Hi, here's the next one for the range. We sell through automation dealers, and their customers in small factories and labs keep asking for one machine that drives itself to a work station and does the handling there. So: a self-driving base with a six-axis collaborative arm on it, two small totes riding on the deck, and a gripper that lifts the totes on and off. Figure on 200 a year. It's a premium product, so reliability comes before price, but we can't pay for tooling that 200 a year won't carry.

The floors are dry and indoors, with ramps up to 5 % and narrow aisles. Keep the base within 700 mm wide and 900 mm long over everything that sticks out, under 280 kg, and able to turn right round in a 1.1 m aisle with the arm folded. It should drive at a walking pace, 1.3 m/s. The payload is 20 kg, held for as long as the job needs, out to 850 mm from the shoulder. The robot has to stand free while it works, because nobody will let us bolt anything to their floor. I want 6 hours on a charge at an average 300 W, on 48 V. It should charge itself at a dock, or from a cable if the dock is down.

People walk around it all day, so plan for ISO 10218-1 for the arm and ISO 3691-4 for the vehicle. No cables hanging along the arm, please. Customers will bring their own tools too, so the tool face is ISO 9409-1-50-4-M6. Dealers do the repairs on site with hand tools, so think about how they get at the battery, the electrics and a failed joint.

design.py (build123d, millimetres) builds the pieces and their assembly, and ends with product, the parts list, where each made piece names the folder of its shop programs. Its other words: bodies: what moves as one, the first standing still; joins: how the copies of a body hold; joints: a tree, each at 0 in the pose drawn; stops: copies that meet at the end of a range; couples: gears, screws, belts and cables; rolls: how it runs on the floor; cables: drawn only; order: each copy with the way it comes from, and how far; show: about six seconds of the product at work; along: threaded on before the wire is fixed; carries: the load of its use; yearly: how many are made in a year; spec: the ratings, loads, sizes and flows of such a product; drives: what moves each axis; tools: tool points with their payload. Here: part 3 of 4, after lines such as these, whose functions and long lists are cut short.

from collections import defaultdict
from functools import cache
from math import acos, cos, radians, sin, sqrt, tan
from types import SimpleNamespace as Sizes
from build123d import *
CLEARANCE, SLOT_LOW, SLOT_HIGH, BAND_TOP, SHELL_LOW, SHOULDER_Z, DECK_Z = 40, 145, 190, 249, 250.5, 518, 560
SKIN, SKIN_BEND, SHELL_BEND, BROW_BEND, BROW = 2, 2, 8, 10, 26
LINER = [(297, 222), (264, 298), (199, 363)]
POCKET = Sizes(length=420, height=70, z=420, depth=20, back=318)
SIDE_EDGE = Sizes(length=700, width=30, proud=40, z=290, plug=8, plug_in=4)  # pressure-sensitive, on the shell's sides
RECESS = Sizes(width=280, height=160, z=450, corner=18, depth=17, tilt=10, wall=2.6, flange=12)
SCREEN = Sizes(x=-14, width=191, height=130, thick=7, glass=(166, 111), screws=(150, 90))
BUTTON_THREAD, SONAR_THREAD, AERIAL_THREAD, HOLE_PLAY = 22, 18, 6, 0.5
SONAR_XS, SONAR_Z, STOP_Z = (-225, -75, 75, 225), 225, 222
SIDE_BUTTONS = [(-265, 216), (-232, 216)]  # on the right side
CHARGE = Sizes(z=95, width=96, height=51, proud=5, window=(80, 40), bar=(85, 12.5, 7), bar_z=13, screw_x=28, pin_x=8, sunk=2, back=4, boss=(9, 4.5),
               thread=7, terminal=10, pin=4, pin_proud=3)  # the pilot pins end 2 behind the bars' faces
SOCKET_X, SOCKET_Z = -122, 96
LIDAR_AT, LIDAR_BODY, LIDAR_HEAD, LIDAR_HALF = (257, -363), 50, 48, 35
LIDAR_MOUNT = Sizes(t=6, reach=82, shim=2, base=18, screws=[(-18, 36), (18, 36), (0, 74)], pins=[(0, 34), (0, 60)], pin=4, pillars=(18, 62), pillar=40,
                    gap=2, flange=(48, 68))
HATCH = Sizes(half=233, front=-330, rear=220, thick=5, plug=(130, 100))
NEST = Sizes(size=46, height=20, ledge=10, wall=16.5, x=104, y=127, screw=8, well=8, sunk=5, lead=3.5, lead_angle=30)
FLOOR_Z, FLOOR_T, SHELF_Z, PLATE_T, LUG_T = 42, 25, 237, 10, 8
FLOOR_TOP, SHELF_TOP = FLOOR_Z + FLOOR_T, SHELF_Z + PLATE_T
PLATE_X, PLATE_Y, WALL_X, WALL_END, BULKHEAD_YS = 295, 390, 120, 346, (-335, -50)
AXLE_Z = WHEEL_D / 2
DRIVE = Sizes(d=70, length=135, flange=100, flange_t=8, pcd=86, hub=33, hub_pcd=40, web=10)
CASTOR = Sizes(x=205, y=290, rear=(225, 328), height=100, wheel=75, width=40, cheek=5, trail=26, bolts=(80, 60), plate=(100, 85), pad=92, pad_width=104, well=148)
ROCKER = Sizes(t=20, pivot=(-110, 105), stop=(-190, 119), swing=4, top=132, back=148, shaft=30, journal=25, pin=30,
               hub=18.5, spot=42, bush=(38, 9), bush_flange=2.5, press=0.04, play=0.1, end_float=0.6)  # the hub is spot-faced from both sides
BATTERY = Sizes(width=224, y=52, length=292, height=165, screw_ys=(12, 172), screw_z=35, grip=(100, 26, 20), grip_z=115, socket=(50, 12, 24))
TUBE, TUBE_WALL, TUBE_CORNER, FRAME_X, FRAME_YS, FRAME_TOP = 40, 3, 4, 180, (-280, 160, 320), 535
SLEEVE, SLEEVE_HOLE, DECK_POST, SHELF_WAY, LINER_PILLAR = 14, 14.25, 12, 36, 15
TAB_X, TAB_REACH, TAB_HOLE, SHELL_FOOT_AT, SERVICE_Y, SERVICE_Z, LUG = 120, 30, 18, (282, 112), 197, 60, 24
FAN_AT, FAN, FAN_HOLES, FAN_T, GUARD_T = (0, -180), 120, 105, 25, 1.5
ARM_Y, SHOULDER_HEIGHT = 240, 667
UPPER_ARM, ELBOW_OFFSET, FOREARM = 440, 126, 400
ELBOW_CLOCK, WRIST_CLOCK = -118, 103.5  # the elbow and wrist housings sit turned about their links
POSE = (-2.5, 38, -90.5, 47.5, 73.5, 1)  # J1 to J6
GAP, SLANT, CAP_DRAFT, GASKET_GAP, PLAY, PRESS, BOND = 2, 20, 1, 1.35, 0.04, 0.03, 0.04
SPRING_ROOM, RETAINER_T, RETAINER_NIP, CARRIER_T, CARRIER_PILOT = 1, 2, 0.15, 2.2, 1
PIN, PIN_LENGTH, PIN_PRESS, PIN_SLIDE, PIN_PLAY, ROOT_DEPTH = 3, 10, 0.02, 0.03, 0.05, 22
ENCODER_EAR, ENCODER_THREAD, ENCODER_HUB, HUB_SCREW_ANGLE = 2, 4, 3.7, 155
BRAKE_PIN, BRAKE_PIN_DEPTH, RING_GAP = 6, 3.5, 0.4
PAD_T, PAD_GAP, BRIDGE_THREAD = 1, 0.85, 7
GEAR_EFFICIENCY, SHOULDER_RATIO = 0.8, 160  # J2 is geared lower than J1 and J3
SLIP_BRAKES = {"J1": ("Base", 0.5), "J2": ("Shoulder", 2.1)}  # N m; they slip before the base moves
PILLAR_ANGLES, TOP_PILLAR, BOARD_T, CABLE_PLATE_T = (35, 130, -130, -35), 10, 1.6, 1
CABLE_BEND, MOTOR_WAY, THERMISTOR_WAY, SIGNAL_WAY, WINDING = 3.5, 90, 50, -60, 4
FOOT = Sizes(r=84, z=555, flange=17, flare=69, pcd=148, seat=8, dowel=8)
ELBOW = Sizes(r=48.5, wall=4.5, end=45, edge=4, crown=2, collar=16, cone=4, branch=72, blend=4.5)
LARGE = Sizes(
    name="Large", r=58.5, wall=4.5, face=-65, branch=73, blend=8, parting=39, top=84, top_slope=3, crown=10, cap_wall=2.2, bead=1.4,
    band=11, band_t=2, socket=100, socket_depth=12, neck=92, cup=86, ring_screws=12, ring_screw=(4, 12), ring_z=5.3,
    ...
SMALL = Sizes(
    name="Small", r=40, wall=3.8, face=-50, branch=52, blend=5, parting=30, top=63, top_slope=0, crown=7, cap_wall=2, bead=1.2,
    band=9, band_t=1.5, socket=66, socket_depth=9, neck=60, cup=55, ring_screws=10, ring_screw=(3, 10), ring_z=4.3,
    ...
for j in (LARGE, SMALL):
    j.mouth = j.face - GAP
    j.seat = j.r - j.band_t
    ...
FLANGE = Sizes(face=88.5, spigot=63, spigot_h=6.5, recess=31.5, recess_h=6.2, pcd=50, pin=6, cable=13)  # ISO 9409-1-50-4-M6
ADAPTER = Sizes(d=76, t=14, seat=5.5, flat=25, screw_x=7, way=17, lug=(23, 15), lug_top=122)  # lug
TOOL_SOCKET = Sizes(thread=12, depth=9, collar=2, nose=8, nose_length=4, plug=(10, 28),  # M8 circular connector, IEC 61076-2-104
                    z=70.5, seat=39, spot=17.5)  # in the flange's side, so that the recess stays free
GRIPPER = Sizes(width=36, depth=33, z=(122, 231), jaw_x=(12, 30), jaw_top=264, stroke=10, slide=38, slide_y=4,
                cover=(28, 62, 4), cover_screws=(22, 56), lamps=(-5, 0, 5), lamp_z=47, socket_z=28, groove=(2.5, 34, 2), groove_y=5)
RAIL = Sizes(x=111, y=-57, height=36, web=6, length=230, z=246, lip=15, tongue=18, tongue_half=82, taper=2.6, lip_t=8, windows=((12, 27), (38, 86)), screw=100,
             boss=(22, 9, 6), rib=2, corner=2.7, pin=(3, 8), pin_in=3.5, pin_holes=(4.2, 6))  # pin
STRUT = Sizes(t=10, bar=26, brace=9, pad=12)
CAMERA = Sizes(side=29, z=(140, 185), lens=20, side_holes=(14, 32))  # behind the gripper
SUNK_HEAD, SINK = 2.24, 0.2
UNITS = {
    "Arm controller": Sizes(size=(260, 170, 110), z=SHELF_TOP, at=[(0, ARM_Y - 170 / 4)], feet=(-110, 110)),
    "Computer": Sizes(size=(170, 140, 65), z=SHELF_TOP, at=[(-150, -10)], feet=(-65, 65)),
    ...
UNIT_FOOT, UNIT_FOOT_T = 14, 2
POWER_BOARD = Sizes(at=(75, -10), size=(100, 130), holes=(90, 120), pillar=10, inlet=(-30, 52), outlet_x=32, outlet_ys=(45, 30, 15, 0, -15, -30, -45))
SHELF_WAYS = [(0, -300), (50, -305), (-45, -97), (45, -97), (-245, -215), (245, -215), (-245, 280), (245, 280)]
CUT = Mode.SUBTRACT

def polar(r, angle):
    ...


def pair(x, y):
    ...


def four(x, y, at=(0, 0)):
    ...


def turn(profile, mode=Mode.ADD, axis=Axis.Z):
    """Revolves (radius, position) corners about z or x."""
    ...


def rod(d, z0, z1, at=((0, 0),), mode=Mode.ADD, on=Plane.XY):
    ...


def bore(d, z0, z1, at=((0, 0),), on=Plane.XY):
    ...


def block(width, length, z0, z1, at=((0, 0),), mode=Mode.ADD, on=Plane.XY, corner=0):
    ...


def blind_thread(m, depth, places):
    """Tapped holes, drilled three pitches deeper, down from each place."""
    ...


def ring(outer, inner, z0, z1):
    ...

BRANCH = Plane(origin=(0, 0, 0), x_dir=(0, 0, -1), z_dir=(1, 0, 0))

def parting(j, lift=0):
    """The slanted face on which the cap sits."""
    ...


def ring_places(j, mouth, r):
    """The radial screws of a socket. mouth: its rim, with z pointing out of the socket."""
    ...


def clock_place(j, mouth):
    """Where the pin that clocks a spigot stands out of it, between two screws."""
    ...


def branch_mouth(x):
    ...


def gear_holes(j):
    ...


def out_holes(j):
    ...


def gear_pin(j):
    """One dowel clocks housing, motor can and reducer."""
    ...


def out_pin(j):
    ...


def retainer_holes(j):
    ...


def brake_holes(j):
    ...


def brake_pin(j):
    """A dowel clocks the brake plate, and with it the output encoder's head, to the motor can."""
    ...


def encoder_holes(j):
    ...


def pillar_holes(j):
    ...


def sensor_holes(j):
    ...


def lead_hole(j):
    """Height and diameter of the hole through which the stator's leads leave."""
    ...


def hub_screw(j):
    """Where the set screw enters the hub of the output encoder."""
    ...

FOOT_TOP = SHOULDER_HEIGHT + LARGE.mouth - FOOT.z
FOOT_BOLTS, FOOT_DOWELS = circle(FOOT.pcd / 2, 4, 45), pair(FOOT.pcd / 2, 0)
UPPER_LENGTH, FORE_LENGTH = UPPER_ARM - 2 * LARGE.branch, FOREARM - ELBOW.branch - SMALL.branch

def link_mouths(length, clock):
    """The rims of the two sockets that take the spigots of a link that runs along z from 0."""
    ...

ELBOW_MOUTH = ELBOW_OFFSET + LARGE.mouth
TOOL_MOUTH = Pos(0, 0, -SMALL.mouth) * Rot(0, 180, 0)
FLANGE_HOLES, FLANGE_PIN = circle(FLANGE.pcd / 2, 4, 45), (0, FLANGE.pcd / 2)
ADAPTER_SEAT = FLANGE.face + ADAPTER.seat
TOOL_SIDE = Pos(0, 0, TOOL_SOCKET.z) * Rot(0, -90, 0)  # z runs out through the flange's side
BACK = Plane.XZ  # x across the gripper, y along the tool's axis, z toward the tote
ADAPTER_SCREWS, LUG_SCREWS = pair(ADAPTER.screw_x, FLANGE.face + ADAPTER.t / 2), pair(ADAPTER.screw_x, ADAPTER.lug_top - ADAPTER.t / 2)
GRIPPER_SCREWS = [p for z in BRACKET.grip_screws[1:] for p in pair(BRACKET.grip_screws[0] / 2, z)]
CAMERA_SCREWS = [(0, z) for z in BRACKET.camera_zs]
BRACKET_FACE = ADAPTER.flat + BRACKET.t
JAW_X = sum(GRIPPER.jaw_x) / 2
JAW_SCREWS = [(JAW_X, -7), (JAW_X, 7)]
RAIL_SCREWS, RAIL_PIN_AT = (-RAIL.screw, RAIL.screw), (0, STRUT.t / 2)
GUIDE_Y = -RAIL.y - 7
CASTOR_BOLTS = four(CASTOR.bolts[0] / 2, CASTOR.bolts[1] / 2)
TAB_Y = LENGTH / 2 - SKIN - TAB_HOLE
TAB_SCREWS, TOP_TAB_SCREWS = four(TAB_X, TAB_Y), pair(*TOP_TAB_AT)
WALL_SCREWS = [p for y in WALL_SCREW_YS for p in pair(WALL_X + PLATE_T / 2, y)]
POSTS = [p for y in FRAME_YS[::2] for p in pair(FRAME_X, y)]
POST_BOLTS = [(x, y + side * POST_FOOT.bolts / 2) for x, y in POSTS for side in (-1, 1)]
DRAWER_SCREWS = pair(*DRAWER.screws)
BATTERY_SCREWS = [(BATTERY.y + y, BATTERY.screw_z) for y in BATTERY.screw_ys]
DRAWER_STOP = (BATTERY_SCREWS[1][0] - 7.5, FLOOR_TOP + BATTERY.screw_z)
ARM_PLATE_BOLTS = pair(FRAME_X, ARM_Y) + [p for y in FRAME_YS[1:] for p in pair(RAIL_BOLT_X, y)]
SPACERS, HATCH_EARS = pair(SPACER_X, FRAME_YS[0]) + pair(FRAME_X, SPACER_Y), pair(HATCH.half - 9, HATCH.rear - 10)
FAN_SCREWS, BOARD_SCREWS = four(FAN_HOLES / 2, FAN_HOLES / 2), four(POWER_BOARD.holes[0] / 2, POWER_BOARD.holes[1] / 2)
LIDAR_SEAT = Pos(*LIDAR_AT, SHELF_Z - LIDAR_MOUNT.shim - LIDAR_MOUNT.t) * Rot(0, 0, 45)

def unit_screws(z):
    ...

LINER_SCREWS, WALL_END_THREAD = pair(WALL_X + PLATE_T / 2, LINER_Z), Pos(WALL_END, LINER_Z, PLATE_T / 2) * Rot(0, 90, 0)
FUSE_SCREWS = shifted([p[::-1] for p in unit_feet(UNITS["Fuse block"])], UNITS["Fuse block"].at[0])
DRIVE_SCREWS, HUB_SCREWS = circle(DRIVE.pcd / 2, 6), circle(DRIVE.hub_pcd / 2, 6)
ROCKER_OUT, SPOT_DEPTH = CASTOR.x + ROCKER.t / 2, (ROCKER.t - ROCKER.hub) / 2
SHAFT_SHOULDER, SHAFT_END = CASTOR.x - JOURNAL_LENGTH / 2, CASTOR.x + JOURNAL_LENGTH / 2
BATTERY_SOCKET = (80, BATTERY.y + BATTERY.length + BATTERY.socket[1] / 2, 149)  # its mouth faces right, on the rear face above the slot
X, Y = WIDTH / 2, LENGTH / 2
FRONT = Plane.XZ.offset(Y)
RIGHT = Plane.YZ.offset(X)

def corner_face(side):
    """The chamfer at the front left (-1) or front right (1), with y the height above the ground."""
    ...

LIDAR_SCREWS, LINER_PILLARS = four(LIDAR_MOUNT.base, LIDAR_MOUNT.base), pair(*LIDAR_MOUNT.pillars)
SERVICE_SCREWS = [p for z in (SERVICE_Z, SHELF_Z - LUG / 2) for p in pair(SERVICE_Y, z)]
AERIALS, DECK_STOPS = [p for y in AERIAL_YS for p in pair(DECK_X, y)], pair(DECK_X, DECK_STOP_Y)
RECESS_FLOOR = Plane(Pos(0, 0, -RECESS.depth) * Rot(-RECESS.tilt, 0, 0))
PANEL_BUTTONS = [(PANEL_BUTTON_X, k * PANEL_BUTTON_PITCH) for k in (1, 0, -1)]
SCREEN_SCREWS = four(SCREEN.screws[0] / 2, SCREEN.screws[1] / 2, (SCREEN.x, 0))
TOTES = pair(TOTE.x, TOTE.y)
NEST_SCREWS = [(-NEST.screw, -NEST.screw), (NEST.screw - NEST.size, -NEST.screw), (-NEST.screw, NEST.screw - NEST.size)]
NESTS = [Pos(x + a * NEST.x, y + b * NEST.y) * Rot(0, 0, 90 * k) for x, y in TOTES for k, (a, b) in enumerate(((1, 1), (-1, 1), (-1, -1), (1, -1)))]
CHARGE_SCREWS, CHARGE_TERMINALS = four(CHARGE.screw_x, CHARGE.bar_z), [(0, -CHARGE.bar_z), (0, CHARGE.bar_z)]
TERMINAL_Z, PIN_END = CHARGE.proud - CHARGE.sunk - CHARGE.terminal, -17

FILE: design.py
@cache
def make_charge_bar():
    """Lies on its contact face. The tall boss takes the cable's lug, so that no plastic lies in that joint."""
    length, width, thick = CHARGE.bar
    with BuildPart() as part:
        block(length, width, 0, thick, corner=2.7)
        rod(CHARGE.boss[0], thick, thick + CHARGE.boss[1], pair(CHARGE.screw_x, 0))
        blind_thread(5, CHARGE.thread, [(x, y, thick + CHARGE.boss[1]) for x, y in pair(CHARGE.screw_x, 0)])
        rod(CHARGE.boss[0], thick, thick + CHARGE.terminal)
        blind_thread(5, CHARGE.terminal, [(0, 0, thick + CHARGE.terminal)])
    return part.part


# Bought fittings; z = 0 is the face of their panel


@cache
def make_pilot_pin():
    with BuildPart() as part:
        turn([(0, PIN_END), (CHARGE.pin / 2, PIN_END, 0.4), (CHARGE.pin / 2, 0), (3.5, 0), (3.5, 1), (2.5, 1), (2.5, CHARGE.pin_proud, 1),
              (0, CHARGE.pin_proud)])
    return part.part


def fitting(head, thread, depth):
    with BuildPart() as part:
        turn([(0, -depth), (thread / 2, -depth, 1), (thread / 2, 0), *head])
    return part.part


@cache
def make_stop_button():
    return fitting([(12.5, 0), (12.5, 3), (11.5, 4), (11.5, 13), (13, 14), (13, 20, 2), (0, 20.5)], BUTTON_THREAD, 36)


@cache
def make_corner_stop():
    return fitting([(13, 0), (13, 14, 2), (0, 14.5)], BUTTON_THREAD, 34)


@cache
def make_stop_collar():
    return ring(33, BUTTON_THREAD + 0.2, 0, 2)


@cache
def make_push_button():
    return fitting([(12.5, 0), (12.5, 13, 1), (0, 13)], BUTTON_THREAD, 30)


@cache
def make_flush_button():
    return fitting([(13, 0), (13, 3, 1), (10, 3), (10, 2), (0, 2)], BUTTON_THREAD, 26)


@cache
def make_charge_socket():
    return fitting([(13, 0), (13, 12, 1.5), (0, 12)], BUTTON_THREAD, 28)


@cache
def make_sonar():
    return fitting([(13, 0), (12.5, 2), (11, 3), (10, 3), (9.5, 2), (0, 2)], SONAR_THREAD, 20)


@cache
def make_aerial():
    return fitting([(6, 0), (3, 96, 0.8), (0, 96)], AERIAL_THREAD, 12)


@cache
def make_side_edge():
    """Drawn solid. Its lead leaves through the plug in its foot."""
    e = SIDE_EDGE
    with BuildPart() as part:
        block(e.length, e.width, 0, e.proud, corner=10)
        fillet(part.faces().sort_by(Axis.Z)[-1].edges(), 8)
        rod(e.plug, -e.plug_in, 0)
    return part.part


@cache
def make_deck_plug():
    with BuildPart() as part:
        turn([(0, 0), (18, 0), (18, -7), (20.8, -7, 0.8), (20.8, -HATCH.thick), (20, -HATCH.thick), (20, 0), (25, 0), (25, 2, 1), (0, 2)])
    return part.part


@cache
def make_screen():
    s = SCREEN
    with BuildPart() as part:
        block(s.width, s.height, 0, s.thick, corner=10)
        fillet(part.faces().sort_by(Axis.Z)[-1].edges(), 2)
        block(*s.glass, s.thick - 1.5, s.thick, mode=CUT)
        rod(20, -14, 0)
        bore(3, 0, s.thick - 2, four(s.screws[0] / 2, s.screws[1] / 2))
    return part.part


@cache
def make_screen_glass():
    with BuildPart() as part:
        block(*SCREEN.glass, SCREEN.thick - 1.5, SCREEN.thick - 0.4)
    return part.part

@cache
def make_lidar():
    """Hangs from its base, which is z = 0."""
    with BuildPart() as part:
        block(LIDAR_BODY, LIDAR_BODY, -LIDAR_HALF, 0, corner=6)
        turn([(0, -2 * LIDAR_HALF), (LIDAR_HEAD / 2 - 2, -2 * LIDAR_HALF, 2), (LIDAR_HEAD / 2, -LIDAR_HALF), (0, -LIDAR_HALF)])
        bore(3, -6, 0, LIDAR_SCREWS)
    return part.part


# Assembly. Every screw in metal is set with thread locker, which is not listed as a join

places, bodies, joins, joints = defaultdict(list), defaultdict(list), [], []
UP, DOWN = (0, 0, 1), (0, 0, -1)
FLIP, REAR_WALL = Rot(180, 0, 0), Rot(0, 0, 180) * Plane.XZ.location


def point(frame, *at):
    return [round(v, 3) for v in (frame * Pos(*at)).position]


def direction(frame, way):
    return [round(v, 6) for v in (frame * Pos(*way)).position - frame.position]


def copy(piece, body, at):
    places[piece].append(at)
    bodies[body].append(f"{piece}-{len(places[piece])}")
    return bodies[body][-1]


def put(steps, piece, body, at, way=UP, travel=60, join=None):
    """One step of the order: one or more copies of a piece, which come from way in their own frame."""
    ats = at if isinstance(at, list) else [at]
    names = [copy(piece, body, place) for place in ats]
    steps.append({"put": names, "from": direction(ats[0], way), "travel": travel})
    joins.extend([name, other, join[0]] for name in names for other in join[1:]) if join else None
    return names if isinstance(at, list) else names[0]


def put_unit(steps, parts, way, travel):
    """The fixed and moving parts of one bought unit: (piece, body, place)."""
    names = [copy(*part) for part in parts]
    steps.append({"put": names, "from": direction(parts[0][2], way), "travel": travel})
    return names


def put_group(steps, name, group, frame, way, travel):
    steps += [{"group": name, "steps": group}, {"put": ["@" + name], "from": direction(frame, way), "travel": travel}]


def screws(steps, m, length, body, frame, holes, z, way=UP, kind="Screw", travel=None):
    turned = Location() if way == UP else FLIP
    return put(steps, f"{kind} M{m}x{length}", body, [frame * Pos(x, y, z) * turned for x, y in holes], UP, travel or length + 2)


def panel_part(steps, piece, thread, frame, holes, sheet=SKIN, lift=0):
    names = put(steps, piece, "base", [frame * Pos(x, y, lift) for x, y in holes], UP, 45)
    put(steps, f"Ring nut M{thread}", "base", [frame * Pos(x, y, -sheet) * FLIP for x, y in holes], UP, 36 if thread == BUTTON_THREAD else 20)
    return names


def hinge(name, on, moves, frame, **more):
    joints.append({"name": name, "type": "hinge", "on": on, "moves": moves, "at": point(frame, 0, 0, 0), "axis": direction(frame, UP), **more})


def clock_pin(steps, j, body, mouth, spigot):
    d, length, depth = j.clock_pin
    put(steps, f"Dowel {d}x{length}", body, clock_place(j, mouth) * Pos(0, 0, -depth), UP, length, ("press", spigot))


def link_steps(name, j, body, frame, length, clock):
    steps = []
    tube = put(steps, name, body, frame)
    for mouth in link_mouths(length, clock):
        clock_pin(steps, j, body, frame * mouth, tube)
    return steps


def close_socket(steps, j, body, mouth):
    for place in ring_places(j, mouth, j.seat - SINK):
        put(steps, "Sunk screw M%dx%d" % j.ring_screw, body, place, UP, j.ring_screw[1] + 1)
    steps.append({"put": [copy(f"{j.name} band", body, mouth)], "in_place": "opened"})


# The arm's frames: each joint's housing, and each joint's output
J1 = Pos(0, ARM_Y, SHOULDER_HEIGHT) * Rot(0, 0, 180 + POSE[0])
SHOULDER = J1 * branch_mouth(LARGE.offset)
J2 = SHOULDER * Rot(0, 0, 180 + POSE[1])
UPPER = J2 * branch_mouth(LARGE.branch)
J3 = UPPER * link_mouths(UPPER_LENGTH, ELBOW_CLOCK)[1] * branch_mouth(LARGE.branch).inverse()
BEND = J3 * Pos(0, 0, -ELBOW_OFFSET) * Rot(0, 0, POSE[2])
FORE = BEND * branch_mouth(ELBOW.branch)
J4 = FORE * link_mouths(FORE_LENGTH, WRIST_CLOCK)[1] * branch_mouth(SMALL.branch).inverse()
J5 = J4 * Pos(0, 0, -SMALL.offset) * Rot(0, 0, POSE[3]) * Rot(0, -90, 0)
J6 = J5 * Pos(0, 0, -SMALL.offset) * Rot(0, 0, POSE[4]) * Rot(0, -90, 0)
TOOL = J6 * Rot(0, 0, POSE[5]) * FLIP
STAND = Pos(0, ARM_Y, FOOT.z)
ELBOW_BEND = 180 + POSE[2]
AXES = [  # name, size, housing, its body, the socket that takes the output, its body, range, speed
    ("J1", LARGE, J1, "shoulder", STAND * Pos(0, 0, FOOT_TOP), "base", [-360 - POSE[0], 360 - POSE[0]], 150),
    ("J2", LARGE, J2, "upper arm", J1 * branch_mouth(LARGE.branch), "shoulder", [-360 - POSE[1], 360 - POSE[1]], 150),
    ("J3", LARGE, J3, "upper arm", BEND * Pos(0, 0, ELBOW_MOUTH), "forearm", [-165 - ELBOW_BEND, 165 - ELBOW_BEND], 210),
    ("J4", SMALL, J4, "forearm", J5 * branch_mouth(SMALL.branch), "wrist 1", [-360 - POSE[3], 360 - POSE[3]], 240),
    ("J5", SMALL, J5, "wrist 1", J6 * branch_mouth(SMALL.branch), "wrist 2", [-360 - POSE[4], 360 - POSE[4]], 240),
    ("J6", SMALL, J6, "wrist 2", TOOL * TOOL_MOUTH, "tool", [-360 - POSE[5], 360 - POSE[5]], 240),
]
LOOK = (70, -60, -20, 60, 80, 60)  # the camera reads the station's marker
PICK = {  # the six axes with the gripper so high over its place at the right-hand tote
    0: (5.89, -95.72, -42.12, 15.15, 160.35, 124.52), 15: (6.08, -94.72, -42.73, 14.07, 161.3, 124.78),
    40: (6.42, -93.11, -43.89, 12.36, 162.95, 125.04),
    70: (6.88, -91.28, -45.54, 10.43, 165.03, 125.04), 100: (7.4, -89.56, -47.48, 8.62, 167.2, 124.69), 130: (8.01, -87.98, -49.75, 6.9, 169.43, 124),
}
couples, drives, stops = [], [], []


def rotor_steps(j, gear, frame, body, spin):
    """Every ring is pressed by a sleeve on that ring, and the wave generator with the shaft's far end on the table."""
    steps, group, size = [], [], j.name
    bearing = lambda z: [(f"{size} inner ring", spin, frame * Pos(0, 0, z)), (f"{size} outer ring", body, frame * Pos(0, 0, z))]
    shaft = put(steps, f"{size} motor shaft", spin, frame)
    magnets = put(steps, f"{size} rotor", spin, frame, DOWN, 80, ("glue", shaft))
    rear, _ = put_unit(steps, bearing(j.rear), UP, 40)
    plate = put(group, f"{size} bearing plate", body, frame)
    front, outer = put_unit(group, bearing(j.front - j.bearing[2]), UP, 15)
    put(group, f"{size} retainer", body, frame * Pos(0, 0, j.front), UP, 10)
    screws(group, 3, j.retainer_screw, body, frame, retainer_holes(j), j.retainer_seat, DOWN)
    put_group(steps, plate, group, frame, DOWN, 60)
    joins.extend([[rear, shaft, "press"], [front, shaft, "press"], [outer, plate, "press"]])
    put(steps, f"{size} snap ring", spin, frame * Pos(0, 0, j.snap_z), DOWN, 50, ("snap", shaft))
    put(steps, f"{size} shaft seal", body, frame * Pos(0, 0, j.nose + j.seal[1]) * FLIP, UP, 50, ("press", plate))
    wave = put(steps, f"{gear} wave generator", spin, frame, DOWN, 50, ("press", shaft))
    return steps, shaft, magnets, plate, wave


def joint_steps(name, j, frame, body, socket, out, limits, speed):
    """Builds one joint aside: from the output side the motor and reducer, from the cap side brake, encoders and board."""
    steps, spin, size, output = [], name + " rotor", j.name, socket * Pos(0, 0, -j.mouth)
    gear, ratio = ("Shoulder", SHOULDER_RATIO) if name == "J2" else (size, j.ratio)
    pin = f"Dowel {PIN}x{PIN_LENGTH}"
    put(steps, f"{size} housing", body, frame)
    group = []
    can = put(group, f"{size} motor can", body, frame)
    put(group, pin, body, frame * Pos(*gear_pin(j), j.gear_z[3] - 2.5), DOWN, 15, ("press", can))
    put(group, f"Dowel {PIN}x{BRAKE_PIN}", body, frame * Pos(*brake_pin(j), j.can_end - BRAKE_PIN_DEPTH), UP, 10, ("press", can))
    put(group, f"{size} lead bush", body, frame * Rot(0, 0, MOTOR_WAY) * BRANCH.location * Pos(-lead_hole(j)[0], 0,
            sqrt(j.room ** 2 / 4 - (j.lead_hole / 2 + 0.5) ** 2)) * FLIP, UP, 15, ("glue", can))
    group[-1] = {"put": group[-1]["put"], "path": [direction(frame, (*polar(-15, MOTOR_WAY), 0)), direction(frame, (0, 0, -90))]}
    put_group(steps, name + " can", group, frame, DOWN, 110)
    coil = put(steps, f"{size} stator", body, frame, DOWN, 90, ("glue", can))
    put(steps, f"{size} wave spring", body, frame * Pos(0, 0, j.rear + j.bearing[2]), DOWN, 110)
    group, shaft, magnets, plate, wave = rotor_steps(j, gear, frame, body, spin)
    put_group(steps, name + " shaft", group, frame, DOWN, 130)
    joins.append([plate, can, "press"])
    _, cup = put_unit(steps, [(f"{gear} reducer", body, frame), (f"{gear} flexspline", out, output)], DOWN, 70)
    screws(steps, *j.gear_screw, body, frame, gear_holes(j), j.screw_z, travel=100)
    group = []
    put(group, f"{size} brake plate", body, frame * Pos(0, 0, j.can_end))
    bridge = put(group, f"{size} heat bridge", body, frame * Pos(0, 0, j.brake_z), UP, 10)
    screws(group, 3, 8, body, frame, pair(*j.bridge.screw), j.can_end, DOWN)
    put(group, f"{size} gap pad", body, frame * Pos(0, 0, j.board_z - PAD_GAP), UP, 10, ("glue", bridge))
    put_group(steps, name + " brake plate", group, frame, UP, 60)
    # The brake's hub is pressed on while the shaft's tail can still be backed up through the flexspline
    holder = SLIP_BRAKES[name][0] if name in SLIP_BRAKES else size
    for fixed, z, join in ((f"{holder} brake", j.brake_z, "press"), (f"{size} motor encoder", j.encoder_z, "glue")):
        _, disc = put_unit(steps, [(fixed, body, frame * Pos(0, 0, z)), (f"{fixed} disc", spin, frame * Pos(0, 0, z))], UP, 45)
        joins.append([disc, shaft, join])
    screws(steps, *j.brake_screw, body, frame, brake_holes(j), j.encoder_z)
    screws(steps, 2, 5, body, frame, encoder_holes(j), j.encoder_z + ENCODER_EAR)
    put(steps, f"{size} tail seal", out, output * Pos(0, 0, j.tail_seal_z), DOWN, 15, ("press", cup))
    group = []
    flange = put(group, f"{size} output flange", out, output)
    put(group, pin, out, output * Pos(*out_pin(j), j.gear_z[0] - PIN_LENGTH / 2), UP, 15, ("press", flange))
    tube = put(group, f"{size} cable tube", out, output, UP, 15, ("glue", flange))
    put(group, f"{size} tube bush", out, output * Pos(0, 0, j.tip) * FLIP, UP, 10, ("glue", flange))
    put_group(steps, name + " output", group, frame, DOWN, 160)
    screws(steps, *j.out_screw, out, output, out_holes(j), j.gear_z[0] - j.web, DOWN)
    put(steps, f"{size} gap ring", out, output * Pos(0, 0, j.mouth + 0.25), DOWN, 20)
    clock_pin(steps, j, out, socket, flange)
    screws(steps, 3, j.pillar, body, frame, pillar_holes(j), j.brake_z, kind="Pillar")
    group, top = [], j.board_z + BOARD_T
    board, seat, sensor = (frame * Pos(0, 0, z) for z in (j.board_z, j.board_z - CARRIER_T, top))
    carrier = put(group, f"{size} encoder carrier", body, board)
    inner, outer = put_unit(group, [(f"{size} tube inner ring", out, seat), (f"{size} tube outer ring", body, seat)], DOWN, 10)
    joins.extend([[inner, tube, "glue"], [outer, carrier, "press"]])
    put_group(steps, name + " carrier", group, frame, UP, 30)
    put(steps, f"{size} drive board", body, board, UP, 45)
    put_unit(steps, [(f"{size} output encoder", body, sensor), (f"{size} output encoder disc", out, sensor)], UP, 15)
    screws(steps, 2, 10, body, frame, sensor_holes(j), top + j.sensor[1])
    put(steps, "Set screw M2x3", out, sensor * hub_screw(j), UP, 4)
    screws(steps, 3, TOP_PILLAR, body, frame, pillar_holes(j), top, kind="Pillar")
    parent, child = (out, body) if name in ("J1", "J2") else (body, out)
    hinge(name, parent, child, frame, range=limits)
    hinge(spin, body, spin, frame)
    couples.append({"follows": spin, "drive": name, "ratio": ratio if child == body else -ratio, "between": [wave, cup], "unit": True})
    rated, peak = (min(round(motor * ratio * GEAR_EFFICIENCY), limit) for motor, limit in zip(j.motor_torque, j.gear_torque))
    drives.append({"joint": name, "by": [coil, magnets], "rated": rated, "peak": peak, "speed": speed, "brake": True})
    return steps


def arm_steps():
    steps = joint_steps(*AXES[0])
    put_group(steps, "J2", joint_steps(*AXES[1]), J2, UP, 40)
    close_socket(steps, LARGE, "shoulder", AXES[1][4])
    put_group(steps, "upper link", link_steps("Upper arm", LARGE, "upper arm", UPPER, UPPER_LENGTH, ELBOW_CLOCK), UPPER, UP, 40)
    close_socket(steps, LARGE, "upper arm", UPPER)
    put_group(steps, "J3", joint_steps(*AXES[2]), UPPER, UP, 40)
    close_socket(steps, LARGE, "upper arm", J3 * branch_mouth(LARGE.branch))
    elbow = put(steps, "Elbow", "forearm", BEND, DOWN, 40)
    close_socket(steps, LARGE, "forearm", AXES[2][4])
    put_group(steps, "fore link", link_steps("Forearm", SMALL, "forearm", FORE, FORE_LENGTH, WRIST_CLOCK), FORE, UP, 40)
    joins.append(["Forearm-1", elbow, "glue"])
    close_socket(steps, SMALL, "forearm", FORE)
    put_group(steps, "J4", joint_steps(*AXES[3]), FORE, UP, 40)
    close_socket(steps, SMALL, "forearm", J4 * branch_mouth(SMALL.branch))
    for before, axis in zip(AXES[3:5], AXES[4:]):
        put_group(steps, axis[0], joint_steps(*axis), before[2], DOWN, 40)
        close_socket(steps, SMALL, before[5], before[4])
    put(steps, "Tool flange", "tool", TOOL, UP, 30)
    close_socket(steps, SMALL, "tool", AXES[5][4])
    put(steps, "Tool socket", "tool", TOOL * TOOL_SIDE * Pos(0, 0, TOOL_SOCKET.seat), UP, 20)
    for k, (_, j, frame, body, *_) in enumerate(AXES):
        put(steps, f"{j.name} cable plate", body, frame * Pos(0, 0, j.cable_plate_z), UP, 20)
        put(steps, f"{j.name} cap gasket", body, frame * parting(j).location, (sin(radians(SLANT)), 0, cos(radians(SLANT))), 60,
            ("glue", f"{j.name} housing-{k % 3 + 1}"))
        put(steps, f"{j.name} cap", body, frame, UP, 65)
        screws(steps, 3, 8, body, frame, pillar_holes(j), j.cap_seat + 2.5, travel=150)
    return steps


def gripper_steps():
    steps, back = [], TOOL * BACK.location
    put(steps, "Gripper bracket", "tool", back * Pos(0, 0, ADAPTER.flat))
    put(steps, "Camera", "tool", TOOL, (0, 1, 0), 20)
    screws(steps, 3, 16, "tool", back, CAMERA_SCREWS, BRACKET_FACE - SINK, kind="Sunk screw")
    body, *jaws = put_unit(steps, [("Gripper", "tool", TOOL), ("Jaw", "right jaw", TOOL * Pos(JAW_X, -GUIDE_Y)),
                                   ("Jaw", "left jaw", TOOL * Pos(-JAW_X, -GUIDE_Y) * Rot(0, 0, 180))], (0, -1, 0), 20)
    screws(steps, 4, 18, "tool", back, GRIPPER_SCREWS, ADAPTER.flat, DOWN)
    for side, jaw, spin in zip(("right jaw", "left jaw"), jaws, (0, 180)):
        frame = back * Pos(0, RAIL.z, -RAIL.y) * Rot(0, 0, spin)
        put(steps, "Strut", side, frame, UP, 20)
        screws(steps, 4, 20, side, frame, JAW_SCREWS, STRUT.t)
        rail = frame * Plane(origin=(RAIL.x, 0, 0), x_dir=(0, -1, 0), z_dir=(-1, 0, 0)).location
        pinned = []
        bar = put(pinned, "Rail", side, rail)
        put(pinned, "Dowel %dx%d" % RAIL.pin, side, rail * Pos(*RAIL_PIN_AT, RAIL.web - RAIL.pin_in), UP, 10, ("press", bar))
        put_group(steps, side + " rail", pinned, rail, DOWN, 20)
        screws(steps, 4, 14, side, rail, [(x, STRUT.t / 2) for x in RAIL_SCREWS], SINK, DOWN, "Sunk screw")
        joints.append({"name": side, "type": "slide", "on": "tool", "moves": side,
                       "at": point(frame, JAW_X, GRIPPER.z[1] - 6 - RAIL.z if spin == 0 else RAIL.z + 6 - GRIPPER.z[1],
                                   -7 + (GRIPPER.slide_y if spin else -GRIPPER.slide_y)),
                       "axis": direction(frame, (-1, 0, 0)), "range": [0, GRIPPER.stroke]})
        drives.append({"joint": side, "by": [body, jaw], "rated": 140, "peak": 140, "speed": 40, "brake": True})
    return steps


def castor_steps(steps, name, body, x, y):
    frame = Pos(x, y)
    axle = frame * Pos(0, CASTOR.trail, CASTOR.wheel / 2) * Rot(0, 90, 0)
    put_unit(steps, [("Castor plate", body, frame), ("Castor fork", name + " swivel", frame), ("Castor wheel", name + " castor", axle)], DOWN, 110)
    screws(steps, 8, 14, body, frame, CASTOR_BOLTS, CASTOR.height - 4, DOWN)
    hinge(name + " swivel", body, name + " swivel", frame * Pos(0, 0, CASTOR.height - 9))
    hinge(name + " castor", name + " swivel", name + " castor", axle)


def side_plate(x):
    return Plane.YZ.offset(x).location


ENDS = (("Front", Location()), ("Rear", Rot(0, 0, 180)))
FUSE_SEAT = side_plate(WALL_X + PLATE_T) * Pos(*UNITS["Fuse block"].at[0]) * Rot(0, 0, -90)


def panel_lugs(holes):
    return [Rot(0, 0, spin) * side_plate(X - SKIN - LUG_T) * Pos(*p) for spin in (0, 180) for p in holes]


def chassis_steps():
    steps = []
    floor = put(steps, "Floor plate", "base", Pos(0, 0, FLOOR_Z))
    walls = put(steps, "Side wall", "base", [side_plate(-WALL_X - PLATE_T), side_plate(WALL_X)], (0, 1, 0), 20, ("weld", floor))
    put(steps, "Bulkhead", "base", [Plane.XZ.offset(-y).location for y in BULKHEAD_YS], (0, 1, 0), 180, ("weld", floor, *walls))
    put(steps, "Cross shaft", "base", side_plate(0) * Pos(*ROCKER.pivot), UP, 360, ("weld", *walls))
    bar = put(steps, "Stop bar", "base", side_plate(0) * Pos(*ROCKER.stop), UP, 360, ("weld", *walls))
    for side, wall in zip((-1, 1), walls):
        frame = Pos(side * CASTOR.rear[0], CASTOR.rear[1], CASTOR.height) * Rot(0, 0, 90 - 90 * side)
        shelf = put(steps, "Castor shelf", "base", frame, (1, 0, 0), 20, ("weld", wall))
        put(steps, "Gusset", "base", frame * Pos(WALL_X + PLATE_T - CASTOR.rear[0], PLATE_T / 2, PLATE_T) * Rot(90, 0, 0), (0, 1, 0), 20,
            ("weld", wall, shelf))
    put(steps, "Panel lug", "base", panel_lugs(SERVICE_SCREWS[:2]), (0, 1, 0), 20, ("weld", floor))
    put(steps, "Tab stud", "base", [Pos(*p, FLOOR_Z) * FLIP for p in TAB_SCREWS], UP, 12)
    for side, name in ((-1, "left"), (1, "right")):
        group, rocker, wheel = [], name + " rocker", name + " wheel"
        outward = Rot(0, 90 * side, 0)
        pivot, axle = Pos(0, *ROCKER.pivot) * outward, Pos(side * ROCKER_OUT, 0, AXLE_Z) * Rot(0, 0, 90 - 90 * side) * Plane.YZ.location
        arm = put(group, "Rocker", rocker, side_plate(side * CASTOR.x - ROCKER.t / 2))
        put(group, "Castor pad", rocker, Pos(side * CASTOR.x, -CASTOR.y, CASTOR.height), DOWN, 20, ("weld", arm))
        for place in (Pos(0, 0, CASTOR.x + ROCKER.hub / 2), Pos(0, 0, CASTOR.x - ROCKER.hub / 2) * FLIP):
            put(group, "Rocker bush", rocker, pivot * place, UP, 15, ("press", arm))
        motor, hub = put_unit(group, [("Wheel motor", rocker, axle), ("Wheel hub", wheel, axle)], UP, 165)
        screws(group, 6, 20, rocker, axle, DRIVE_SCREWS, DRIVE.flange_t)
        put(group, "Drive wheel", wheel, axle, UP, 30)
        screws(group, 6, 20, wheel, axle, HUB_SCREWS, DRIVE.hub + DRIVE.web)
        put_group(steps, rocker, group, pivot, UP, 260)
        put(steps, "End washer", "base", pivot * Pos(0, 0, SHAFT_END), UP, 10)
        screws(steps, 8, 18, "base", pivot, [(0, 0)], SHAFT_END + 3)
        hinge(rocker, "base", rocker, Pos(side * CASTOR.x, *ROCKER.pivot) * Rot(0, 90, 0), range=[-ROCKER.swing, ROCKER.swing], holds_by="load")
        stops.extend({"joint": rocker, "at": end * ROCKER.swing, "between": [arm, bar]} for end in (-1, 1))
        hinge(wheel, rocker, wheel, Pos(side * (ROCKER_OUT + DRIVE.hub - 14), 0, AXLE_Z) * Rot(0, 90, 0))
        drives.append({"joint": wheel, "by": [motor, hub], "rated": 21, "peak": 62, "speed": 960, "brake": True})
        castor_steps(steps, "front " + name, rocker, side * CASTOR.x, -CASTOR.y)
        castor_steps(steps, "rear " + name, "base", side * CASTOR.rear[0], CASTOR.rear[1])
    return steps


def unit_steps(steps, z):
    for name, u in UNITS.items():
        if u.z == z:
            put(steps, name, "base", [Pos(*at, z) for at in u.at], UP, 180)
    screws(steps, 5, 10, "base", Location(), unit_screws(z), z + UNIT_FOOT_T, travel=190)


def electrics_steps():
    steps, group, floor = [], [], Pos(0, 0, FLOOR_TOP)
    unit_steps(steps, FLOOR_TOP)
    put(steps, "Fuse block", "base", FUSE_SEAT, UP, 40)
    screws(steps, 5, 10, "base", side_plate(WALL_X + PLATE_T), FUSE_SCREWS, UNIT_FOOT_T)
    put(steps, "Edge strip", "base", side_plate(WALL_X), (1, 0, 0), 20, ("glue", "Side wall-2"))
    put(group, "Battery drawer", "base", floor)
    put(group, "Battery", "base", floor)
    screws(group, 5, 10, "base", floor * side_plate(0), BATTERY_SCREWS, BATTERY.width / 2 + SKIN)
    screws(group, 5, 10, "base", floor * side_plate(0), BATTERY_SCREWS, -BATTERY.width / 2 - SKIN, DOWN)
    put_group(steps, "battery", group, floor, (0, 1, 0), 360)
    screws(steps, 6, 14, "base", floor, DRAWER_SCREWS, SKIN)
    screws(steps, 6, 14, "base", side_plate(0), [DRAWER_STOP], WALL_X + PLATE_T)
    screws(steps, 6, 14, "base", side_plate(0), [DRAWER_STOP], -WALL_X - PLATE_T, DOWN)
    screws(steps, 5, LINER_PILLAR, "base", REAR_WALL, LINER_SCREWS, WALL_END, kind="Pillar")
    group = []
    shelf = put(group, "Shelf plate", "base", Pos(0, 0, SHELF_Z))
    put(group, "Panel lug", "base", panel_lugs(SERVICE_SCREWS[2:]), (0, -1, 0), 20, ("weld", shelf))
    for end, frame in ENDS:
        lidar_steps(group, end, frame, shelf)
    put_group(steps, "shelf", group, floor, UP, 120)
    screws(steps, 6, 20, "base", Location(), WALL_SCREWS, SHELF_TOP - SINK, kind="Sunk screw")
    put(steps, "Shelf grommet", "base", [Pos(*way, SHELF_TOP) for way in SHELF_WAYS], UP, 15)
    unit_steps(steps, SHELF_TOP)
    fan, board = Pos(*FAN_AT, SHELF_TOP), Pos(*POWER_BOARD.at, SHELF_TOP)
    put(steps, "Fan", "base", fan)
    put(steps, "Fan guard", "base", fan * Pos(0, 0, FAN_T))
    screws(steps, 4, 35, "base", fan, FAN_SCREWS, FAN_T + GUARD_T)
    screws(steps, 3, POWER_BOARD.pillar, "base", board, BOARD_SCREWS, 0, kind="Pillar")
    put(steps, "Power board", "base", board * Pos(0, 0, POWER_BOARD.pillar))
    screws(steps, 3, 8, "base", board, BOARD_SCREWS, POWER_BOARD.pillar + BOARD_T)
    return steps


def frame_steps():
    steps, level = [], FRAME_TOP - TUBE / 2
    rails = put(steps, "Side rail", "base", [Pos(x, 0, level) * Rot(0, 0, 90) for x in (-FRAME_X, FRAME_X)])
    across = put(steps, "Cross rail", "base", [Pos(0, y, level) for y in FRAME_YS], UP, 50, ("weld", *rails))
    for piece, holes, z in (("Rail sleeve", ARM_PLATE_BOLTS, FRAME_TOP - TUBE), ("Deck post", SPACERS, FRAME_TOP)):
        for x, y in holes:
            put(steps, piece, "base", Pos(x, y, z), UP, 45, ("weld", across[FRAME_YS.index(y)] if y in FRAME_YS else rails[x > 0]))
    for x, y in POSTS:
        post = put(steps, "Post", "base", Pos(x, y, SHELF_TOP + LUG_T), DOWN, 20, ("weld", rails[x > 0]))
        put(steps, "Post foot", "base", Pos(x, y, SHELF_TOP), DOWN, 20, ("weld", post))
    plate = put(steps, "Arm plate", "base", Pos(0, 0, FRAME_TOP))
    screws(steps, 8, 55, "base", Location(), ARM_PLATE_BOLTS, FRAME_TOP - TUBE, DOWN)
    put(steps, "Dowel 8x20", "base", [STAND * Pos(x, y, -10) for x, y in FOOT_DOWELS], UP, 15, ("press", plate))
    return steps


def lidar_steps(steps, end, frame, shelf):
    group, seat, m = [], frame * LIDAR_SEAT, LIDAR_MOUNT
    put(steps, f"Dowel {m.pin}x16", "base", [seat * Pos(*p) for p in m.pins], DOWN, 10, ("press", shelf))
    put(group, "Lidar bracket", "base", seat)
    put(group, "Lidar", "base", seat, DOWN, 10)
    screws(group, 3, 10, "base", seat, LIDAR_SCREWS, m.t - SINK, kind="Sunk screw")
    put(group, "Lidar shim", "base", [seat * Pos(*p, m.t) for p in m.screws], UP, 10)
    put_group(steps, f"{end} lidar", group, seat, DOWN, 15)
    screws(steps, 5, 16, "base", seat, m.screws, 0, DOWN)
    screws(steps, 3, m.pillar, "base", seat, LINER_PILLARS, 0, DOWN, "Pillar", 14)
    put(steps, "Corner liner", "base", frame, DOWN, 50)
    screws(steps, 3, 8, "base", seat, LINER_PILLARS, -m.pillar - SKIN, DOWN)


def end_cover_steps(end, frame):
    steps, face = [], frame * FRONT.location
    skirt = put(steps, f"{end} skirt", "base", frame)
    floor = put(steps, "Slot floor", "base", frame * Pos(0, 0, SLOT_LOW - SKIN), (0, 1, 0), 200, ("weld", skirt))
    liner = put(steps, f"{end} liner", "base", frame * Pos(0, 0, SLOT_LOW), (0, 1, 0), 200, ("weld", floor))
    belt = put(steps, f"{end} band", "base", frame, UP, 20, ("weld", skirt))
    put(steps, "Slot roof", "base", frame * Pos(0, 0, SLOT_HIGH), UP, 70, ("weld", belt, liner))
    put(steps, "Cover tab", "base", [frame * Pos(x, -TAB_Y, CLEARANCE) * Rot(0, 0, 180) for x in (-TAB_X, TAB_X)], (0, -1, 0), 20, ("weld", skirt))
    if end == "Front":
        put(steps, "Top tab", "base", [Pos(*p, SHELF_TOP) * Rot(0, 0, 180) for p in TOP_TAB_SCREWS], (0, -1, 0), 20, ("weld", belt))
    panel_part(steps, "Sonar", SONAR_THREAD, face, [(x, SONAR_Z) for x in SONAR_XS])
    corner = frame * corner_face(-1).location
    put(steps, "Stop collar", "base", corner * Pos(0, STOP_Z), UP, 10)
    panel_part(steps, "Corner stop", BUTTON_THREAD, corner, [(0, STOP_Z)], lift=2)
    if end == "Front":
        c, charge = CHARGE, face * Pos(0, CHARGE.z)
        panel_part(steps, "Charge socket", BUTTON_THREAD, face, [(SOCKET_X, SOCKET_Z)])
        put(steps, "Charge block", "base", charge, UP, 10)
        put(steps, "Pilot pin", "base", [charge * Pos(x, y, c.proud) for x, y in pair(c.pin_x, 0)], UP, 20)
        put(steps, "Charge bar", "base", [charge * Pos(0, y, c.proud - c.sunk + c.bar[2]) * FLIP for y in (-c.bar_z, c.bar_z)], DOWN, 20)
        put(steps, "Charge backing", "base", charge * Pos(0, 0, -SKIN - c.back), DOWN, 10)
        screws(steps, 5, 10, "base", charge, CHARGE_SCREWS, -SKIN - c.back, DOWN)
        put(steps, f"Nut M{c.pin}", "base", [charge * Pos(x, y, -SKIN - c.back) * FLIP for x, y in pair(c.pin_x, 0)], UP, 10)
        screws(steps, 5, 8, "base", charge, CHARGE_TERMINALS, TERMINAL_Z, DOWN)
    return steps


def shell_steps():
    steps, inside = [], FRONT.location * Pos(0, RECESS.z, -SKIN)
    hood = put(steps, "Hood", "base", Location())
    front = put(steps, "Shell front", "base", Location(), (0, -1, 0), 50, ("weld", hood))
    rear = put(steps, "Shell rear", "base", Rot(0, 0, 180), (0, -1, 0), 50, ("weld", hood))
    for piece in ("Left corner", "Right corner"):
        for end, spin in ((front, 0), (rear, 180)):
            put(steps, piece, "base", Rot(0, 0, spin), UP, 20, ("glue", end))
    for x, y in four(*SHELL_FOOT_AT):
        frame = Pos(x, y, SHELF_TOP) * Rot(0, 0, 0 if x > 0 else 180)
        group = []
        foot = put(group, "Shell foot", "base", frame)
        put(group, "Clinch nut", "base", frame * Pos(0, 0, SKIN), UP, 10, ("press", foot))
        put_group(steps, foot, group, frame, (-1, 0, 0), 20)
        joins.append([foot, hood, "weld"])
    for spin in (0, 180):
        put(steps, "Side pocket", "base", Rot(0, 0, spin) * RIGHT.location * Pos(0, POCKET.z, -SKIN) * FLIP, UP, 20, ("glue", hood))
        steps[-1] = {"put": steps[-1]["put"], "path": [direction(Rot(0, 0, spin), (-40, 0, 0)), [0, 0, -260]]}
        put(steps, "Side edge", "base", Rot(0, 0, spin) * RIGHT.location * Pos(0, SIDE_EDGE.z), UP, 20, ("glue", hood))
    group, floor = [], inside * RECESS_FLOOR.location
    put(group, "Screen recess", "base", inside)
    put_unit(group, [("Screen", "base", floor * Pos(SCREEN.x, 0)), ("Screen glass", "base", floor * Pos(SCREEN.x, 0))], UP, 45)
    screws(group, 3, 6, "base", floor, SCREEN_SCREWS, -RECESS.wall, DOWN)
    panel_part(group, "Corner stop", BUTTON_THREAD, floor, PANEL_BUTTONS[:1], RECESS.wall)
    panel_part(group, "Push button", BUTTON_THREAD, floor, PANEL_BUTTONS[1:], RECESS.wall)
    put_group(steps, "screen", group, inside, DOWN, 40)
    joins.append(["Screen recess-1", front, "glue"])
    panel_part(steps, "Stop button", BUTTON_THREAD, Pos(0, 0, DECK_Z), DECK_STOPS)
    panel_part(steps, "Aerial", AERIAL_THREAD, Pos(0, 0, DECK_Z), AERIALS)
    return steps

def robot_steps():
    here = Location()
    steps = chassis_steps() + electrics_steps()
    put_group(steps, "frame", frame_steps(), here, UP, 150)
    for side in (-1, 1):
        screws(steps, 8, 18, "base", here, [p for p in POST_BOLTS if p[0] * side > 0], SHELF_TOP + LUG_T)
        steps[-1] = {"put": steps[-1]["put"], "path": [[0, 0, 150], [side * 150, 0, 0]]}
    for end, frame in ENDS:
        put_group(steps, f"{end} cover", end_cover_steps(end, frame), frame, (0, -1, 0), 200)
    panel_part(steps, "Flush button", BUTTON_THREAD, RIGHT.location, SIDE_BUTTONS)
    steps[-1] = {"put": steps[-1]["put"], "path": [[-36, 0, 0], [0, 120, 0], [150, 0, 0]]}  # their nuts, through the service opening
    screws(steps, 5, 10, "base", here, TOP_TAB_SCREWS, SHELF_TOP + SKIN)
    screws(steps, 5, 10, "base", REAR_WALL, LINER_SCREWS, LINER[-1][1], kind="Button screw")
    put_group(steps, "shell", shell_steps(), here, UP, 330)
    screws(steps, 5, 16, "base", here, four(*SHELL_FOOT_AT), SHELF_Z, DOWN)
    for side in (RIGHT.location, Rot(0, 0, 180) * RIGHT.location):
        put(steps, "Service panel", "base", side, UP, 20)
        screws(steps, 5, 8, "base", side, SERVICE_SCREWS, 0, kind="Button screw")
    put(steps, "Foot", "base", STAND, UP, 20)
    screws(steps, 8, 25, "base", STAND, FOOT_BOLTS, FOOT.seat)
    put(steps, "Deck panel", "base", Pos(0, 0, DECK_Z - HATCH.thick))
    screws(steps, 5, 12, "base", here, SPACERS + HATCH_EARS, DECK_Z - SINK, kind="Sunk screw")
    put(steps, "Deck plug", "base", Pos(*HATCH.plug, DECK_Z), UP, 15)
    nests = put(steps, "Nest", "base", [Pos(0, 0, DECK_Z) * nest for nest in NESTS], UP, 20)
    screws(steps, 4, 20, "base", here, [point(nest, *p)[:2] for nest in NESTS for p in NEST_SCREWS], DECK_Z + NEST.height - NEST.sunk)
    put_group(steps, "arm", arm_steps(), here, UP, 40)
    close_socket(steps, LARGE, "base", AXES[0][4])
    pinned = []
    mount = put(pinned, "Adapter", "tool", TOOL)
    put(pinned, "Dowel 6x12", "tool", TOOL * Pos(*FLANGE_PIN, FLANGE.face - 6), DOWN, 10, ("press", mount))
    put_group(steps, "adapter", pinned, TOOL, UP, 15)
    screws(steps, 6, 12, "tool", TOOL, FLANGE_HOLES, ADAPTER_SEAT)
    put(steps, "Tool plug", "tool", TOOL * TOOL_SIDE * Pos(0, 0, TOOL_SOCKET.seat + TOOL_SOCKET.collar), UP, 25)
    put_group(steps, "gripper", gripper_steps(), TOOL, (0, -1, 0), 40)
    screws(steps, 5, 20, "tool", TOOL * BACK.location, ADAPTER_SCREWS + LUG_SCREWS, BRACKET_FACE)
    left, right = (Pos(*at, DECK_Z + NEST.ledge) for at in TOTES)
    put(steps, "Tote", "base", left, UP, 20, ("rests", *nests[:4]))
    put(steps, "Tote", "tote", right, UP, 20)
    joints.append({"name": "tote", "type": "slide", "on": "base", "moves": "tote", "at": point(right, 0, 0, 0), "axis": UP, "range": [0, max(PICK)],
                   "lifts_off": True, "comes_out": True})
    return steps


order = robot_steps()


# Cables. Their lugs, plugs and ties are left out

RED_CORE, BLACK_CORE, SIGNAL, ORANGE = "red rubber", "black rubber", "grey rubber", "orange rubber"
CORES = ((RED_CORE, 1), (BLACK_CORE, -1), (SIGNAL, 0))
BUS, THERMISTOR_LEAD, SOCKET_PITCH = 2, 0.7, 2.5


def lay(d, finish, corners):
    """A cable along (body, point) corners, each rounded to the cable's bend radius."""
    names, points = [body for body, _ in corners], [Vector(*p) for _, p in corners]
    ways = [(b - a).normalized() for a, b in zip(points, points[1:])]
    through = [(names[0], points[0], ways[0])]
    for body, corner, before, after in zip(names[1:], points[1:], ways, ways[1:]):
        run = CABLE_BEND * d * tan(acos(min(1, before.dot(after))) / 2)
        through += [(body, corner - before * run, before),
                    (body, corner + after * run, after)] if run > 0.3 * d else [(body, corner, (before + after).normalized())]
    through.append((names[-1], points[-1], ways[-1]))
    kept = [p for p, following in zip(through, through[1:]) if (following[1] - p[1]).length > 0.3 * d] + through[-1:]
    return {"d": d, "finish": finish, "through": [[body, [round(v, 2) for v in at], [round(v, 3) for v in way]] for body, at, way in kept]}


def on(body, frame, *points):
    return [(body, point(frame, *p)) for p in points]


def power_pin(j, lead, core):
    """Where a core meets its socket under the board."""
    plug, way = j.power[lead]
    return tuple((Rot(0, 0, way) * Pos(j.power_r, -core * plug.pitch / 2, j.board_z - plug.socket)).position)


def bus_socket(j, side, x):
    """From the bus plug on top of the board, over the cable plate to where it dives at x."""
    top = j.board_z + BOARD_T
    return [(side * j.bus_x, 0, top + 7), (side * j.bus_x, 0, top + 14.5), (x, 0, top + 14.5)]


def tube_end(axis, core, lead="tube"):
    """The power cores turn up from their plug, pass the board's notch and cross the cable plate."""
    _, j, frame, body, *_ = axis
    y, pin, lane = core * SOCKET_PITCH, power_pin(j, lead, core), j.cap_seat + 0.7 * j.wire
    low = j.board_z - j.power[lead][0].mated - (CABLE_BEND + 0.9 + 0.6 * core) * j.wire
    way = [pin, (*pin[:2], low), (-j.riser, y, low), (-j.riser, y, lane), (0, y, lane)] if core else bus_socket(j, -1, 0)
    return on(body, frame, *way, (0, y, j.brake_z))


def branch_end(axis, core):
    """The power cores run down from their plug and round the motor can."""
    _, j, frame, body, *_ = axis
    y, pin, level, r = core * SOCKET_PITCH, power_pin(j, "branch", core), (1.4 + 0.6 * core) * j.wire, (j.can / 2 + j.r - j.wall) / 2 + 0.7
    way = [pin, (*pin[:2], level), *((*polar(r, angle), level) for angle in range(j.power["branch"][1] + 30, 360, 30))] if core else bus_socket(j, 1, j.riser)
    return on(body, frame, *way, (j.riser, y, 0), (j.branch + 8, y, 0))


def harness():
    """48 V, 0 V and the bus with its standby and brake release cores, from board to board through the hollow shafts and the links."""
    one, two, three, four_, five, six = AXES
    laid = []
    for finish, core in CORES:
        y = core * SOCKET_PITCH
        below = on("base", J1, (0, y, FRAME_TOP - SHOULDER_HEIGHT), (0, y, socket("Arm controller", 1)[2] - SHOULDER_HEIGHT))
        elbow = on("forearm", BEND, (0, y, ELBOW_MOUTH), (0, y, 0), (ELBOW.branch, y, 0))
        runs = [(LARGE, tube_end(one, core) + below), (LARGE, branch_end(one, core) + tube_end(two, core)[::-1]),
                (LARGE, branch_end(two, core) + branch_end(three, core)[::-1]),
                (SMALL, tube_end(three, core, "wrist") + elbow + branch_end(four_, core)[::-1]), (SMALL, tube_end(four_, core) + branch_end(five, core)[::-1]),
                (SMALL, tube_end(five, core) + branch_end(six, core)[::-1])]
        laid += [lay(j.wire if core else BUS, finish, corners) for j, corners in runs]
    s, camera, gripper = TOOL_SOCKET, CAMERA.side / 2 - ADAPTER.flat, -BRACKET_FACE - GRIPPER.depth / 2
    plug, low, high = -s.seat - s.collar - s.plug[1], GRIPPER.z[0] - 10, CAMERA.z[0] - 16
    return laid + [lay(BUS, SIGNAL, tube_end(six, 0) + on("tool", TOOL, (0, 0, s.z), (s.depth - s.seat, 0, s.z))),
                   lay(BUS, SIGNAL, on("tool", TOOL, (plug, 1, s.z), (plug - 8, 1, s.z), (plug - 8, 1, high), (0, camera, high),
                                       (0, camera, CAMERA.z[0] - 8))),
                   lay(BUS, SIGNAL, on("tool", TOOL, (plug, -1, s.z), (plug - 8, -1, s.z), (plug - 8, -1, low), (-8, gripper, low),
                                       (-8, gripper, GRIPPER.z[0])))]


def joint_leads(axis):
    """Three phases, the winding's thermistor, brake and motor encoder; the output encoder sits on the board with its own pins."""
    _, j, frame, body, *_ = axis
    d, z, top, laid = j.phase, lead_hole(j)[0], j.board_z + BOARD_T, []
    motor, signal, (pitch, mated) = frame * Rot(0, 0, MOTOR_WAY), frame * Rot(0, 0, SIGNAL_WAY), j.motor_plug
    for k, finish in zip((-1, 0, 1), (RED_CORE, "yellow rubber", "blue rubber")):
        y, level = 0.52 * d * k, z + (-0.3 if k else 0.6) * d
        laid.append(lay(d, finish, on(body, motor, (j.room / 2 - 2, y, level), (j.motor_r + 0.5, y, level),
                                      (j.motor_r, k * pitch, j.board_z - mated), (j.motor_r, k * pitch, j.board_z - mated / 2))))
    level, hug = z - 0.9 * d, j.can / 2 + 2
    laid.append(lay(THERMISTOR_LEAD, SIGNAL, on(body, motor, (j.room / 2 - 2, 0, level), (hug + 2, 0, level)) + on(body, frame,
                    (*polar(hug, (MOTOR_WAY + THERMISTOR_WAY) / 2), level), (*polar(j.riser, THERMISTOR_WAY), level),
                    (*polar(j.riser, THERMISTOR_WAY), top + 9.5), (*j.thermistor_socket, top + 9.5), (*j.thermistor_socket, top + 4))))
    for y, level, plug in ((1, j.brake_z + 5, j.brake_socket), (-1, j.encoder_z + 0.75, j.encoder_socket)):
        laid.append(lay(1.4, SIGNAL, on(body, signal, (j.brake[0] / 2, y, level), (j.riser, y, level), (j.riser, y, top + 9.5)) + on(body, frame,
                (*plug, top + 9.5), (*plug, top + 4))))
    return laid


def socket(name, row, across=0, k=0):
    """A place in the front (-1) or rear (1) socket of a unit."""
    u = UNITS[name]
    return u.at[k][0] + across, u.at[k][1] + row * u.size[1] / 4, u.z + u.size[2] - 5


def board_socket(x, y):
    return POWER_BOARD.at[0] + x, POWER_BOARD.at[1] + y, SHELF_TOP + POWER_BOARD.pillar + BOARD_T + 7


def up(at, z):
    return [at, (*at[:2], z)]


def down(z, at):
    return up(at, z)[::-1]


def rise(way, low, high, dx=0, dy=0):
    """Through one of the shelf's cable holes."""
    x, y = SHELF_WAYS[way]
    return [(x + dx, y + dy, low), (x + dx, y + dy, high)]


def run(d, finish, *legs):
    return lay(d, finish, [("base", p) for leg in legs for p in ([leg] if isinstance(leg[0], (int, float)) else leg)])


def over(d, finish, start, z, end):
    return run(d, finish, up(start, z), down(z, end))


def from_battery(dz, x):
    """From the battery's plug past the wall's step, between the slot's roof and the shelf."""
    mouth, y, z = BATTERY_SOCKET
    return [(mouth, y, FLOOR_TOP + z + dz), (x, y, FLOOR_TOP + z + dz)]


def from_fuse(row, dz, x):
    """Straight out of the main fuse's front (-1) or rear (1) socket."""
    _, length, height = UNITS["Fuse block"].size
    start = point(FUSE_SEAT, -dz, row * length / 4, height - 5)
    return [start, (x, *start[1:])]


def power_cables():
    lug, high, low = 8 - TERMINAL_Z - Y, CHARGE.z + CHARGE.bar_z, CHARGE.z - CHARGE.bar_z
    isolator, first = socket("Isolator", 1, -14), socket("Contactor", 1, -5, 1)
    fused = from_fuse(-1, -4, 195)
    laid = [run(7, RED_CORE, from_battery(0, 195), from_fuse(1, 0, 195)[::-1]),
            run(7, RED_CORE, fused, (*fused[1][:2], 160), (195, 200, 160), down(160, socket("Isolator", -1))),
            run(7, RED_CORE, up(isolator, 200), (isolator[0], 130, 200), (160, 90, 200), (160, -205, 200), (first[0], -205, 200), down(200, first)),
            over(7, RED_CORE, socket("Contactor", -1, -10, 1), 165, socket("Contactor", -1, 10, 0)),
            run(7, RED_CORE, up(socket("Contactor", 1, 12, 0), 190), rise(0, 190, 400, -9), down(400, socket("Drive fuses", -1))),
            over(4, RED_CORE, socket("Drive fuses", 1, -20), 404, socket("Arm controller", -1, -20)),
            run(7, BLACK_CORE, from_battery(-8, 215), rise(7, 208, 430, 5, -8), down(430, socket("Return block", 1, 8))),
            over(7, BLACK_CORE, socket("Return block", 1, 18), 392, socket("Arm controller", -1, -8)),
            run(3, RED_CORE, up(socket("Isolator", 1, 8), 140), (210, 200, 140), (165, 200, 140), down(140, socket("Converter fuse", 1))),
            run(3, RED_CORE, up(socket("Converter fuse", -1), 220), rise(7, 220, 320, -8, -8), down(320, socket("Converter", 1, 10))),
            over(3, BLACK_CORE, socket("Return block", 1, 24), 371, socket("Converter", -1, -20)),
            run(5, RED_CORE, (0, lug, high), (45, lug, high), (45, -325, high), (45, -325, 160), down(160, socket("Contactor", -1, -8, 2))),
            run(5, RED_CORE, up(socket("Contactor", 1, 8, 2), 185), rise(1, 185, 362, 8, 5), down(362, socket("Charge diodes", -1, 12))),
            run(7, RED_CORE, up(socket("Contactor", 1, 10, 1), 175), rise(1, 175, 375, -6, 7), down(375, socket("Charge fuses", -1))),
            over(5, RED_CORE, socket("Charge diodes", 1, 14), 325, socket("Charge fuses", 1, -10)),
            over(4, RED_CORE, socket("Charge diodes", 1, -10), 305, socket("Charge fuses", 1, 10)),
            run(5, BLACK_CORE, (0, lug, low), (-55, lug, low), (-55, -365, 115), (-30, -325, 130), (0, -310, 175), rise(0, 190, 425, 0, -10)[1],
                down(425, socket("Return block", -1, -5)))]
    for k, (finish, end) in enumerate(((RED_CORE, socket("Charge diodes", -1, -12)), (BLACK_CORE, socket("Return block", -1, 10)))):
        z, lane, x = SOCKET_Z + 5 - 10 * k, 150 - 6 * k, -62 + 6 * k
        laid.append(run(4, finish, (SOCKET_X, 28 - Y, z), (SOCKET_X, -352, z), (x, -352, lane), (x + 20, -328, lane), (15, -328, lane + 25),
                        rise(1, 200, 385 + 30 * k, 2 - 7 * k, -9), down(385 + 30 * k, end)))
    for k, (side, rocker) in enumerate(((-1, "left rocker"), (1, "right rocker"))):
        laid += [over(4, RED_CORE, socket("Drive fuses", 1, 20 * k), 388 + 20 * k, socket("Wheel driver", -1, -8, k)),
                 over(4, BLACK_CORE, socket("Return block", -1, -22 + 44 * k), 398, socket("Wheel driver", -1, 8, k))]
        for d, finish, dy, across in ((6, ORANGE, 4, 8), (4, SIGNAL, -4, 0)):
            end, (x, y) = side * (ROCKER_OUT - ROCKER.t - DRIVE.length), SHELF_WAYS[2 + k]
            way = [(x - side * 9, -2 * dy, 156), (x - side * 9, y + dy + 4, 156), (x - side * 9, y + dy + 4, 384),
                   *down(384, socket("Wheel driver", 1, side * across, k))]
            laid.append(lay(d, finish, [(rocker, (end, -2 * dy, AXLE_Z)), (rocker, (x - side * 9, -2 * dy, AXLE_Z))] + [("base", p) for p in way]))
    return laid
